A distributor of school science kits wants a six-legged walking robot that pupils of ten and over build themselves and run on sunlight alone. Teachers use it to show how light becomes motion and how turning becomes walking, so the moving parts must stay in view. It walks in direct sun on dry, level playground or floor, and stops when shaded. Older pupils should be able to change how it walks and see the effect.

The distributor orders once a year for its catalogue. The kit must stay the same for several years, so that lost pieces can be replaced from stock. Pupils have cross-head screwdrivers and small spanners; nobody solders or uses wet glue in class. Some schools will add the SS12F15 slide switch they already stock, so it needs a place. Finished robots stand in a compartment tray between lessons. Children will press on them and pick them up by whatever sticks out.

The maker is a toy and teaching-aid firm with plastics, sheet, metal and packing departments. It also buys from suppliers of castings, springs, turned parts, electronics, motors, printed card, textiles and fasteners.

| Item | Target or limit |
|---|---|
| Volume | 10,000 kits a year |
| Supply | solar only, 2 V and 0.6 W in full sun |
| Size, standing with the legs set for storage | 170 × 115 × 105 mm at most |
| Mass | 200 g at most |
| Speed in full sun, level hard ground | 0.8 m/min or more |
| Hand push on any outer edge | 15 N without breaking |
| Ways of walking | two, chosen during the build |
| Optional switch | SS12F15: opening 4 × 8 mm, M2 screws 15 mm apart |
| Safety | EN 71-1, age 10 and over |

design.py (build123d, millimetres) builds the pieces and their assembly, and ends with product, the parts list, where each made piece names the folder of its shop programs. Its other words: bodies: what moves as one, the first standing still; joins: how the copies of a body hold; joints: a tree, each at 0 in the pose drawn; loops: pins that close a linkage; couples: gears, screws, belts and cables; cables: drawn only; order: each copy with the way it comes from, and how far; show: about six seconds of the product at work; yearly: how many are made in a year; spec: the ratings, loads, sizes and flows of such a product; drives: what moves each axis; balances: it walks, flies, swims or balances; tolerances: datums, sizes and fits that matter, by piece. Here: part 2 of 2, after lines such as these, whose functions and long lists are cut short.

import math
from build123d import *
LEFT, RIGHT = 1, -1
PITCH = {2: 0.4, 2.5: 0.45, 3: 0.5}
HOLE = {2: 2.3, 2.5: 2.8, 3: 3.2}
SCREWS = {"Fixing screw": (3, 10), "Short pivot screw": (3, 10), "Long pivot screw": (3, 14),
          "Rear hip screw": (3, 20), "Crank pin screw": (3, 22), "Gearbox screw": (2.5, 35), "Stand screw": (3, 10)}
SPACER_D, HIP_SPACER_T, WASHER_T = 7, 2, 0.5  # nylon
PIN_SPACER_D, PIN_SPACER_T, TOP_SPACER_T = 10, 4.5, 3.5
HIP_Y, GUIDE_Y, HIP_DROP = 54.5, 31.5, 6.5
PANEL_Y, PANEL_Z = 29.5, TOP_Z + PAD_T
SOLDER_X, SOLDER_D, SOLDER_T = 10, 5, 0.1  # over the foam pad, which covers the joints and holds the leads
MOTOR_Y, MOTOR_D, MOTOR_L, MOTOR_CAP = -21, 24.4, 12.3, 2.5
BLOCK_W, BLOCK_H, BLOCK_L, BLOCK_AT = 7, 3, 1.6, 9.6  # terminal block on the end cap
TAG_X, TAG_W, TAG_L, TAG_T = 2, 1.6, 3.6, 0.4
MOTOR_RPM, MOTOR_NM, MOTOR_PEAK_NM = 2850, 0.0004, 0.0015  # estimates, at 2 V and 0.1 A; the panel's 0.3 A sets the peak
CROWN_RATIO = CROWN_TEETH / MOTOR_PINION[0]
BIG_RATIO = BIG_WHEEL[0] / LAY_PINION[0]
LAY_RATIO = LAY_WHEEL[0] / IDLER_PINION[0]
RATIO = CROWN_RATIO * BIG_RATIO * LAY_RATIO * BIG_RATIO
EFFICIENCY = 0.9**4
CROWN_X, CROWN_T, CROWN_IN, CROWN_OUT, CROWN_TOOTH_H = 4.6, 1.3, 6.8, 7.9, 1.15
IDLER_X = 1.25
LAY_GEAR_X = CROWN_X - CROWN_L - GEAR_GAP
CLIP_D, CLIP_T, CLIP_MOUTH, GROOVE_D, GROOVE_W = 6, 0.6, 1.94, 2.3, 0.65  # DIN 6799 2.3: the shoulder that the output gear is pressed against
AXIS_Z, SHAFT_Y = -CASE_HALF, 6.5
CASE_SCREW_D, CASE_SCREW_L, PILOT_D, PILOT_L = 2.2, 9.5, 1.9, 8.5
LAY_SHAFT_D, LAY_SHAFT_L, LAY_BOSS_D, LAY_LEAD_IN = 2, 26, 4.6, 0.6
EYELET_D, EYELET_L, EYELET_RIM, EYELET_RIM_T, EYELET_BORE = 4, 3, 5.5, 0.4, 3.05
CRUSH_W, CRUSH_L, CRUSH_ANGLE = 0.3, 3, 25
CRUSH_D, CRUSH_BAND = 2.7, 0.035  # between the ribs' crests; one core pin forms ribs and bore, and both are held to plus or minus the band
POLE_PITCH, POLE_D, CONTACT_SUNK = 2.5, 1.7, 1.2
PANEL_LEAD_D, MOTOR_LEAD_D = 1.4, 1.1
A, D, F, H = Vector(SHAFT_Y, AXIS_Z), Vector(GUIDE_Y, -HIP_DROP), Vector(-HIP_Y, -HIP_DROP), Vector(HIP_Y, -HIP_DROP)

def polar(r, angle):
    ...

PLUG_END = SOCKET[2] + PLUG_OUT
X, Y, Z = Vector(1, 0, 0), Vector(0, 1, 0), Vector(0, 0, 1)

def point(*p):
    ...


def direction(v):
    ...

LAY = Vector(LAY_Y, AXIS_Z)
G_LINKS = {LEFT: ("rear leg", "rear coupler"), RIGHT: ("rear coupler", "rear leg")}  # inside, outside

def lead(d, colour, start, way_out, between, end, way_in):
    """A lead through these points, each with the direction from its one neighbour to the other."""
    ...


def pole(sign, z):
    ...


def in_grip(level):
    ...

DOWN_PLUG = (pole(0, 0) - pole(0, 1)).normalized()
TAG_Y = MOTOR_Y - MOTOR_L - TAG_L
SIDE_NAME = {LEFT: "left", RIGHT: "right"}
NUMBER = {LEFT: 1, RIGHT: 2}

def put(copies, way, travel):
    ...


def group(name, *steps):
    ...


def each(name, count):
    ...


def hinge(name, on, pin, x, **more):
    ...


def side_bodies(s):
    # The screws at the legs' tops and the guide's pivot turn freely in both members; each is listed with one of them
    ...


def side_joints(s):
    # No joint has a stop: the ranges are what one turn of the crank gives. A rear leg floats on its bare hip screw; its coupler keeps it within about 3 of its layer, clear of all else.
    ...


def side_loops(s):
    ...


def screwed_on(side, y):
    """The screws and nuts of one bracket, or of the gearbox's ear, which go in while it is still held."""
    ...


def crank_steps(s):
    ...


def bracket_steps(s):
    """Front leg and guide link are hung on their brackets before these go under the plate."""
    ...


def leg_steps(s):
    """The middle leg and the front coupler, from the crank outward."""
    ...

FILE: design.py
def rear_leg(s, *more):
    """Leg and coupler are joined on the bench, where a straight driver reaches the inboard head; then they go on as one."""
    n, name, out = NUMBER[s], f"{SIDE_NAME[s]} rear leg", X * s
    inside, outside = (f"{link.capitalize()}-{n}" for link in G_LINKS[s])
    return [group(name, inside, put(f"Rear top screw-{n}", -out, 15), put(outside, out, 12), put(f"Rear top nut-{n}", out, 10),
                  put(f"Rear hip screw-{n}", out, 25), put(f"Rear hip nut-{n}", -out, 15), *more),
            put([f"@{name}"], out, 30)]


def bought_screw(name, patch=""):
    d, length = SCREWS[name]
    return {"bought": f"JIS B 1111 cross-recessed pan head screw M{d} x {length}{patch}", "material": "steel", "finish": "nickel",
            "threads": [{"male": True, "d": d, "pitch": PITCH[d], "from": [0, 0, 0], "to": [0, 0, -length]}]}


BLUE = "#3f86dd plastic"
# The plain nuts of the pivots are backed off by an angle, for their end play; a patch on the thread keeps them there
PATCH = ", with nylon locking patch"
MOTOR_NAME = "brushed DC solar motor RF-300, 2 V, 0.1 A, 3300 rpm, with knurled shaft and varistor suppression ring"
PANEL_NAME = "small solar panel 2 V 0.6 W, 82 x 70 x 2.5, epoxy"
PLUG_NAME = "JST RCY two-pole connector pair, 3 A"

product = {
    "name": "Solar six-legged walking robot kit",
    "yearly": 10000,
    "pieces": {
        "Plate": {"folder": "plate", "material": "acrylic", "finish": "clear"},
        "Post": {"folder": "post", "material": "PC", "finish": "clear"},
        "Foam pad": {"folder": "foam_pad", "material": "foam", "finish": "white foam"},
        **{name: {"folder": folder, "material": "ABS", "finish": BLUE} for name, folder in (
            ("Front leg", "front_leg"), ("Middle leg", "middle_leg"), ("Rear leg", "short_strip"), ("Front coupler", "short_strip"),
            ("Rear coupler", "short_strip"), ("Guide link", "guide_link"), ("Bracket", "bracket"), ("Crank", "crank"))},
        "Left case": {"folder": "left_case", "material": "PC", "finish": "clear"},
        "Right case": {"folder": "right_case", "material": "PC", "finish": "clear"},
        "Motor pinion": {"folder": "motor_pinion", "material": "PA6", "finish": "white plastic"},
        "Crown gear": {"folder": "crown_gear", "material": "acetal (POM)", "finish": "white plastic"},
        "Idler gear": {"folder": "idler_gear", "material": "PA6", "finish": BLUE},
        "Lay gear": {"folder": "lay_gear", "material": "acetal (POM)", "finish": "white plastic"},
        "Output gear": {"folder": "output_gear", "material": "PA6", "finish": BLUE},
        "Output shaft": {"folder": "output_shaft", "material": "free-cutting steel 11SMnPb30", "finish": "nickel"},
        "Lay shaft": {"bought": f"ISO2338 {LAY_SHAFT_D}x{LAY_SHAFT_L}"},
        "Gear clip": {"bought": f"DIN6799 {GROOVE_D}"},
        "Bearing eyelet": {"bought": f"flanged bearing eyelet {EYELET_BORE} x {EYELET_D} x {EYELET_L}, nickel-plated brass", "material": "brass", "finish": "nickel"},
        "Spacer sleeve": {"bought": "brass spacer tube 3.2 x 4 x 9", "material": "brass", "finish": "brass"},
        "Motor": {"bought": MOTOR_NAME, "material": "steel", "finish": "zinc steel", "grams": 21.6},
        "Motor shaft": {"bought": MOTOR_NAME, "material": "steel", "finish": "steel", "grams": 0.6},
        "Solar panel": {"bought": PANEL_NAME, "material": "fibreglass and epoxy", "finish": "#38383c plastic", "grams": 21},
        "Solar cells": {"bought": PANEL_NAME, "material": "silicon", "finish": "#41435f plastic", "grams": 2.6},
        "Solar panel pads": {"bought": PANEL_NAME, "material": "tinned copper", "finish": "tinned"},
        "Socket": {"bought": PLUG_NAME, "material": "PA6", "finish": "#e8433f plastic", "grams": 0.35},
        "Plug": {"bought": PLUG_NAME, "material": "PA6", "finish": "#e8433f plastic", "grams": 0.15},
        "Plug contact": {"bought": PLUG_NAME, "material": "brass", "finish": "tinned", "grams": 0.1},
        **{name: bought_screw(name) for name in ("Fixing screw", "Rear hip screw", "Gearbox screw", "Stand screw")},
        "Front hip screw": bought_screw("Long pivot screw"),
        **{name: bought_screw(size, PATCH) for name, size in (
            ("Crank pin screw", "Crank pin screw"), ("Guide screw", "Short pivot screw"), ("Front top screw", "Long pivot screw"),
            ("Middle top screw", "Short pivot screw"), ("Rear top screw", "Short pivot screw"))},
        "Case screw": {"bought": f"TAPPING {CASE_SCREW_D}x{CASE_SCREW_L}"},
        **{f"{name} nut": {"bought": "ISO4032 M3"} for name in (
            "Fixing", "Crank", "Crank pin", "Middle top", "Guide", "Front top", "Front hip", "Rear top", "Rear hip")},
        **{f"{name} lock nut": {"bought": "ISO10511 M3"} for name in ("Front hip", "Rear hip")},
        "Gearbox nut": {"bought": "ISO4032 M2.5"},
        "Stand nut": {"bought": "ISO4032 M3"},
        **{f"{name} spacer": {"bought": f"nylon spacer washer {HOLE[3]} x {d} x {thick}", "material": "PA6", "finish": BLUE}
           for name, d, thick in (("Crank pin", PIN_SPACER_D, PIN_SPACER_T), ("Front hip", SPACER_D, HIP_SPACER_T), ("Front top", SPACER_D, TOP_SPACER_T))},
        **{f"{name} washer": {"bought": "NYLON M3"} for name in ("Crank pin", "Front top")},
    },
    # The sleeve, the spacers and the washers lie loose on their shaft or screw, and are listed with it
    "bodies": {
        "frame": ["Plate-1"],
        "crank": ["Output shaft-1", "Output gear-1", "Gear clip-1", "Spacer sleeve-1", "Crank pin washer-1",
                  *[copy for name in ("Crank", "Crank pin screw", "Crank nut", "Crank pin spacer", "Crank pin nut") for copy in each(name, 2)]],
        "lay gear": ["Lay gear-1"],
        "idler gear": ["Idler gear-1"],
        "crown gear": ["Crown gear-1"],
        "rotor": ["Motor shaft-1", "Motor pinion-1"],
        **side_bodies(LEFT), **side_bodies(RIGHT),
    },
    "joins": [
        # The gears sit on knurls that stand about 0.1 over the sizes drawn
        ["Motor pinion-1", "Motor shaft-1", "press"], ["Output gear-1", "Output shaft-1", "press"],
        ["Gear clip-1", "Output shaft-1", "snap"],
        ["Crank-1", "Output shaft-1", "press"], ["Crank-2", "Output shaft-1", "press"],
        # A light push fit; their rims keep the eyelets in
        ["Bearing eyelet-1", "Left case-1", "press"], ["Bearing eyelet-2", "Right case-1", "press"],
        # The pad sticks by its own adhesive, and the cells come cast into the panel's resin
        ["Foam pad-1", "Post-1", "glue"], ["Solar panel-1", "Foam pad-1", "glue"], ["Solar cells-1", "Solar panel-1", "glue"],
    ],
    "joints": [
        hinge("crank", "frame", A, 0),
        hinge("lay gear", "frame", LAY, LAY_GEAR_X), hinge("idler gear", "frame", A, IDLER_X), hinge("crown gear", "frame", LAY, CROWN_X),
        {"name": "rotor", "type": "hinge", "on": "frame", "moves": "rotor", "at": point(0, MOTOR_Y, AXIS_Z), "axis": direction(Y)},
        *side_joints(LEFT), *side_joints(RIGHT),
    ],
    "loops": [*side_loops(LEFT), *side_loops(RIGHT)],
    "couples": [
        {"follows": "lay gear", "drive": "crank", "ratio": -BIG_RATIO, "between": ["Lay gear-1", "Output gear-1"]},
        {"follows": "idler gear", "drive": "lay gear", "ratio": -LAY_RATIO, "between": ["Idler gear-1", "Lay gear-1"]},
        {"follows": "crown gear", "drive": "idler gear", "ratio": -BIG_RATIO, "between": ["Crown gear-1", "Idler gear-1"]},
        {"follows": "rotor", "drive": "crown gear", "ratio": CROWN_RATIO, "between": ["Motor pinion-1", "Crown gear-1"]},
    ],
    "drives": [{"joint": "crank", "by": ["Motor-1", "Motor shaft-1"], "rated": round(MOTOR_NM * RATIO * EFFICIENCY, 3),
                "peak": round(MOTOR_PEAK_NM * RATIO * EFFICIENCY, 3), "speed": round(MOTOR_RPM * 6 / RATIO), "brake": False}],
    "balances": True,  # it walks
    "tolerances": {"Crank": {"features": [{"at": [*polar(CRUSH_D / 2, math.radians(CRUSH_ANGLE)), CRUSH_L / 2], "size": [-CRUSH_BAND, CRUSH_BAND]}]}},
    # One rail: the panel gives 2 V and 0.3 A in full sun, straight to the motor (up to 0.07 A on level ground, 0.3 A stalled).
    # Plus pad, red lead, plug, red lead, motor, and back in black. There is no driver or switch: shade or the plug stops it.
    "cables": [
        lead(PANEL_LEAD_D, "red", (-SOLDER_X, PANEL_Y, PANEL_Z - PANEL_LEAD_D / 2), -Y,
             [(-SOLDER_X, 22, 48.2), (-9, 13, 45.5), (-6, 7, 39), (1, 5, 30), (11, 3, 19), (19, -5.5, 11.5), (26, -13, 7.5)], pole(-1, PLUG_END - CONTACT_SUNK), DOWN_PLUG),
        lead(PANEL_LEAD_D, "black", (SOLDER_X, PANEL_Y, PANEL_Z - PANEL_LEAD_D / 2), -Y,
             [(SOLDER_X, 22, 48.2), (7, 12, 46.5), (3, 5, 42), (1, 2, 34), (4, 3, 22), (11, 2, 13), (19, -4.5, 7.5), (26.5, -11, 5.5)], pole(1, PLUG_END - CONTACT_SUNK), DOWN_PLUG),
        lead(MOTOR_LEAD_D, "red", pole(-1, CONTACT_SUNK), DOWN_PLUG,
             [(42, -34, -14.5), (35.5, -37.5, -13.5), (30.7, -39.5, -8.5), (30.3, -44, -2), (27.5, -53, 5), (20, -62.5, 5.5), (5, -64.5, -1), (-5, -62, -8), (-5, -55, -12), (-1, -48, -10.8), in_grip(-1)],
             (-TAG_X, TAG_Y, AXIS_Z + BLOCK_AT), (-0.3, 0.4, 1)),
        lead(MOTOR_LEAD_D, "black", pole(1, CONTACT_SUNK), DOWN_PLUG,
             [(42.5, -33, -16.5), (36, -38, -15.3), (30.7, -41, -9.8), (30.3, -45.5, -2.5), (28, -55, 4.5), (20.5, -64, 4.5), (6, -65, -3), (-3, -61.5, -9.5), (-2.5, -54.5, -11.5), (0, -48, -9.7), in_grip(1)],
             (TAG_X, TAG_Y, AXIS_Z + BLOCK_AT), (0.3, 0.4, 1)),
    ],
    # The socket's leads are soldered to the motor before the case is closed, and the plug's to the panel; the pair is listed last, as it is plugged together
    "order": [
        {"put": ["Plate-1"]},
        {"group": "motor", "steps": [{"put": ["Motor-1", "Motor shaft-1"]}, put("Motor pinion-1", Y, 10)]},
        group("output shaft", "Output shaft-1", put("Gear clip-1", -Y, 8), put("Output gear-1", -X, 30)),
        group("left case", "Left case-1", put("Bearing eyelet-1", -X, 20)),
        # Both shafts stand in the right half first, and each gear and the sleeve slides down its shaft
        group("gearbox", "Right case-1", put("Bearing eyelet-2", X, 20), put("Lay shaft-1", X, 20), put("@output shaft", X, 35),
              put("Lay gear-1", X, 25), put("@motor", X, 30), put("Idler gear-1", X, 40), put("Spacer sleeve-1", X, 32),
              put("Crown gear-1", X, 30), put("@left case", X, 35), put(each("Case screw", 2), -X, 25)),
        put("@gearbox", -Z, 20), put(each("Gearbox screw", 2), Z, 40), put(each("Gearbox nut", 2), -Z, 10), *screwed_on(0, -HIP_Y),
        # The cranks are pushed on against each other, before any strip covers them
        *crank_steps(LEFT), *crank_steps(RIGHT),
        *bracket_steps(LEFT), *bracket_steps(RIGHT), put("Bracket-6", -Z, 20), *screwed_on(RIGHT, HIP_Y),
        *leg_steps(LEFT), *rear_leg(LEFT, put("Bracket-5", -X, 15), put("Rear hip nut-3", -X, 10)), *screwed_on(LEFT, HIP_Y), put("Crank pin nut-1", X, 10),
        *leg_steps(RIGHT), *rear_leg(RIGHT), put("Rear hip lock nut-1", X, 5), put("Crank pin nut-2", -X, 10),
        group("stand", "Post-1", put(each("Stand nut", 2), Z, 45)),
        put("@stand", Z, 10), put(each("Stand screw", 2), -Z, 15), put("Foam pad-1", Z, 10),
        put("Solar panel-1, Solar cells-1, Solar panel pads-1", Z, 10),
        put("Socket-1, Plug-1, Plug contact-1, Plug contact-2", DOWN_PLUG, 30),
    ],
    "show": [{"move": {"crank": 1080}, "seconds": 6, "steady": True}],
    "spec": {"size": [145, 85, 90], "grams": 167, "volts": 2, "watts": 0.6, "use": "toy, outdoor"},
}
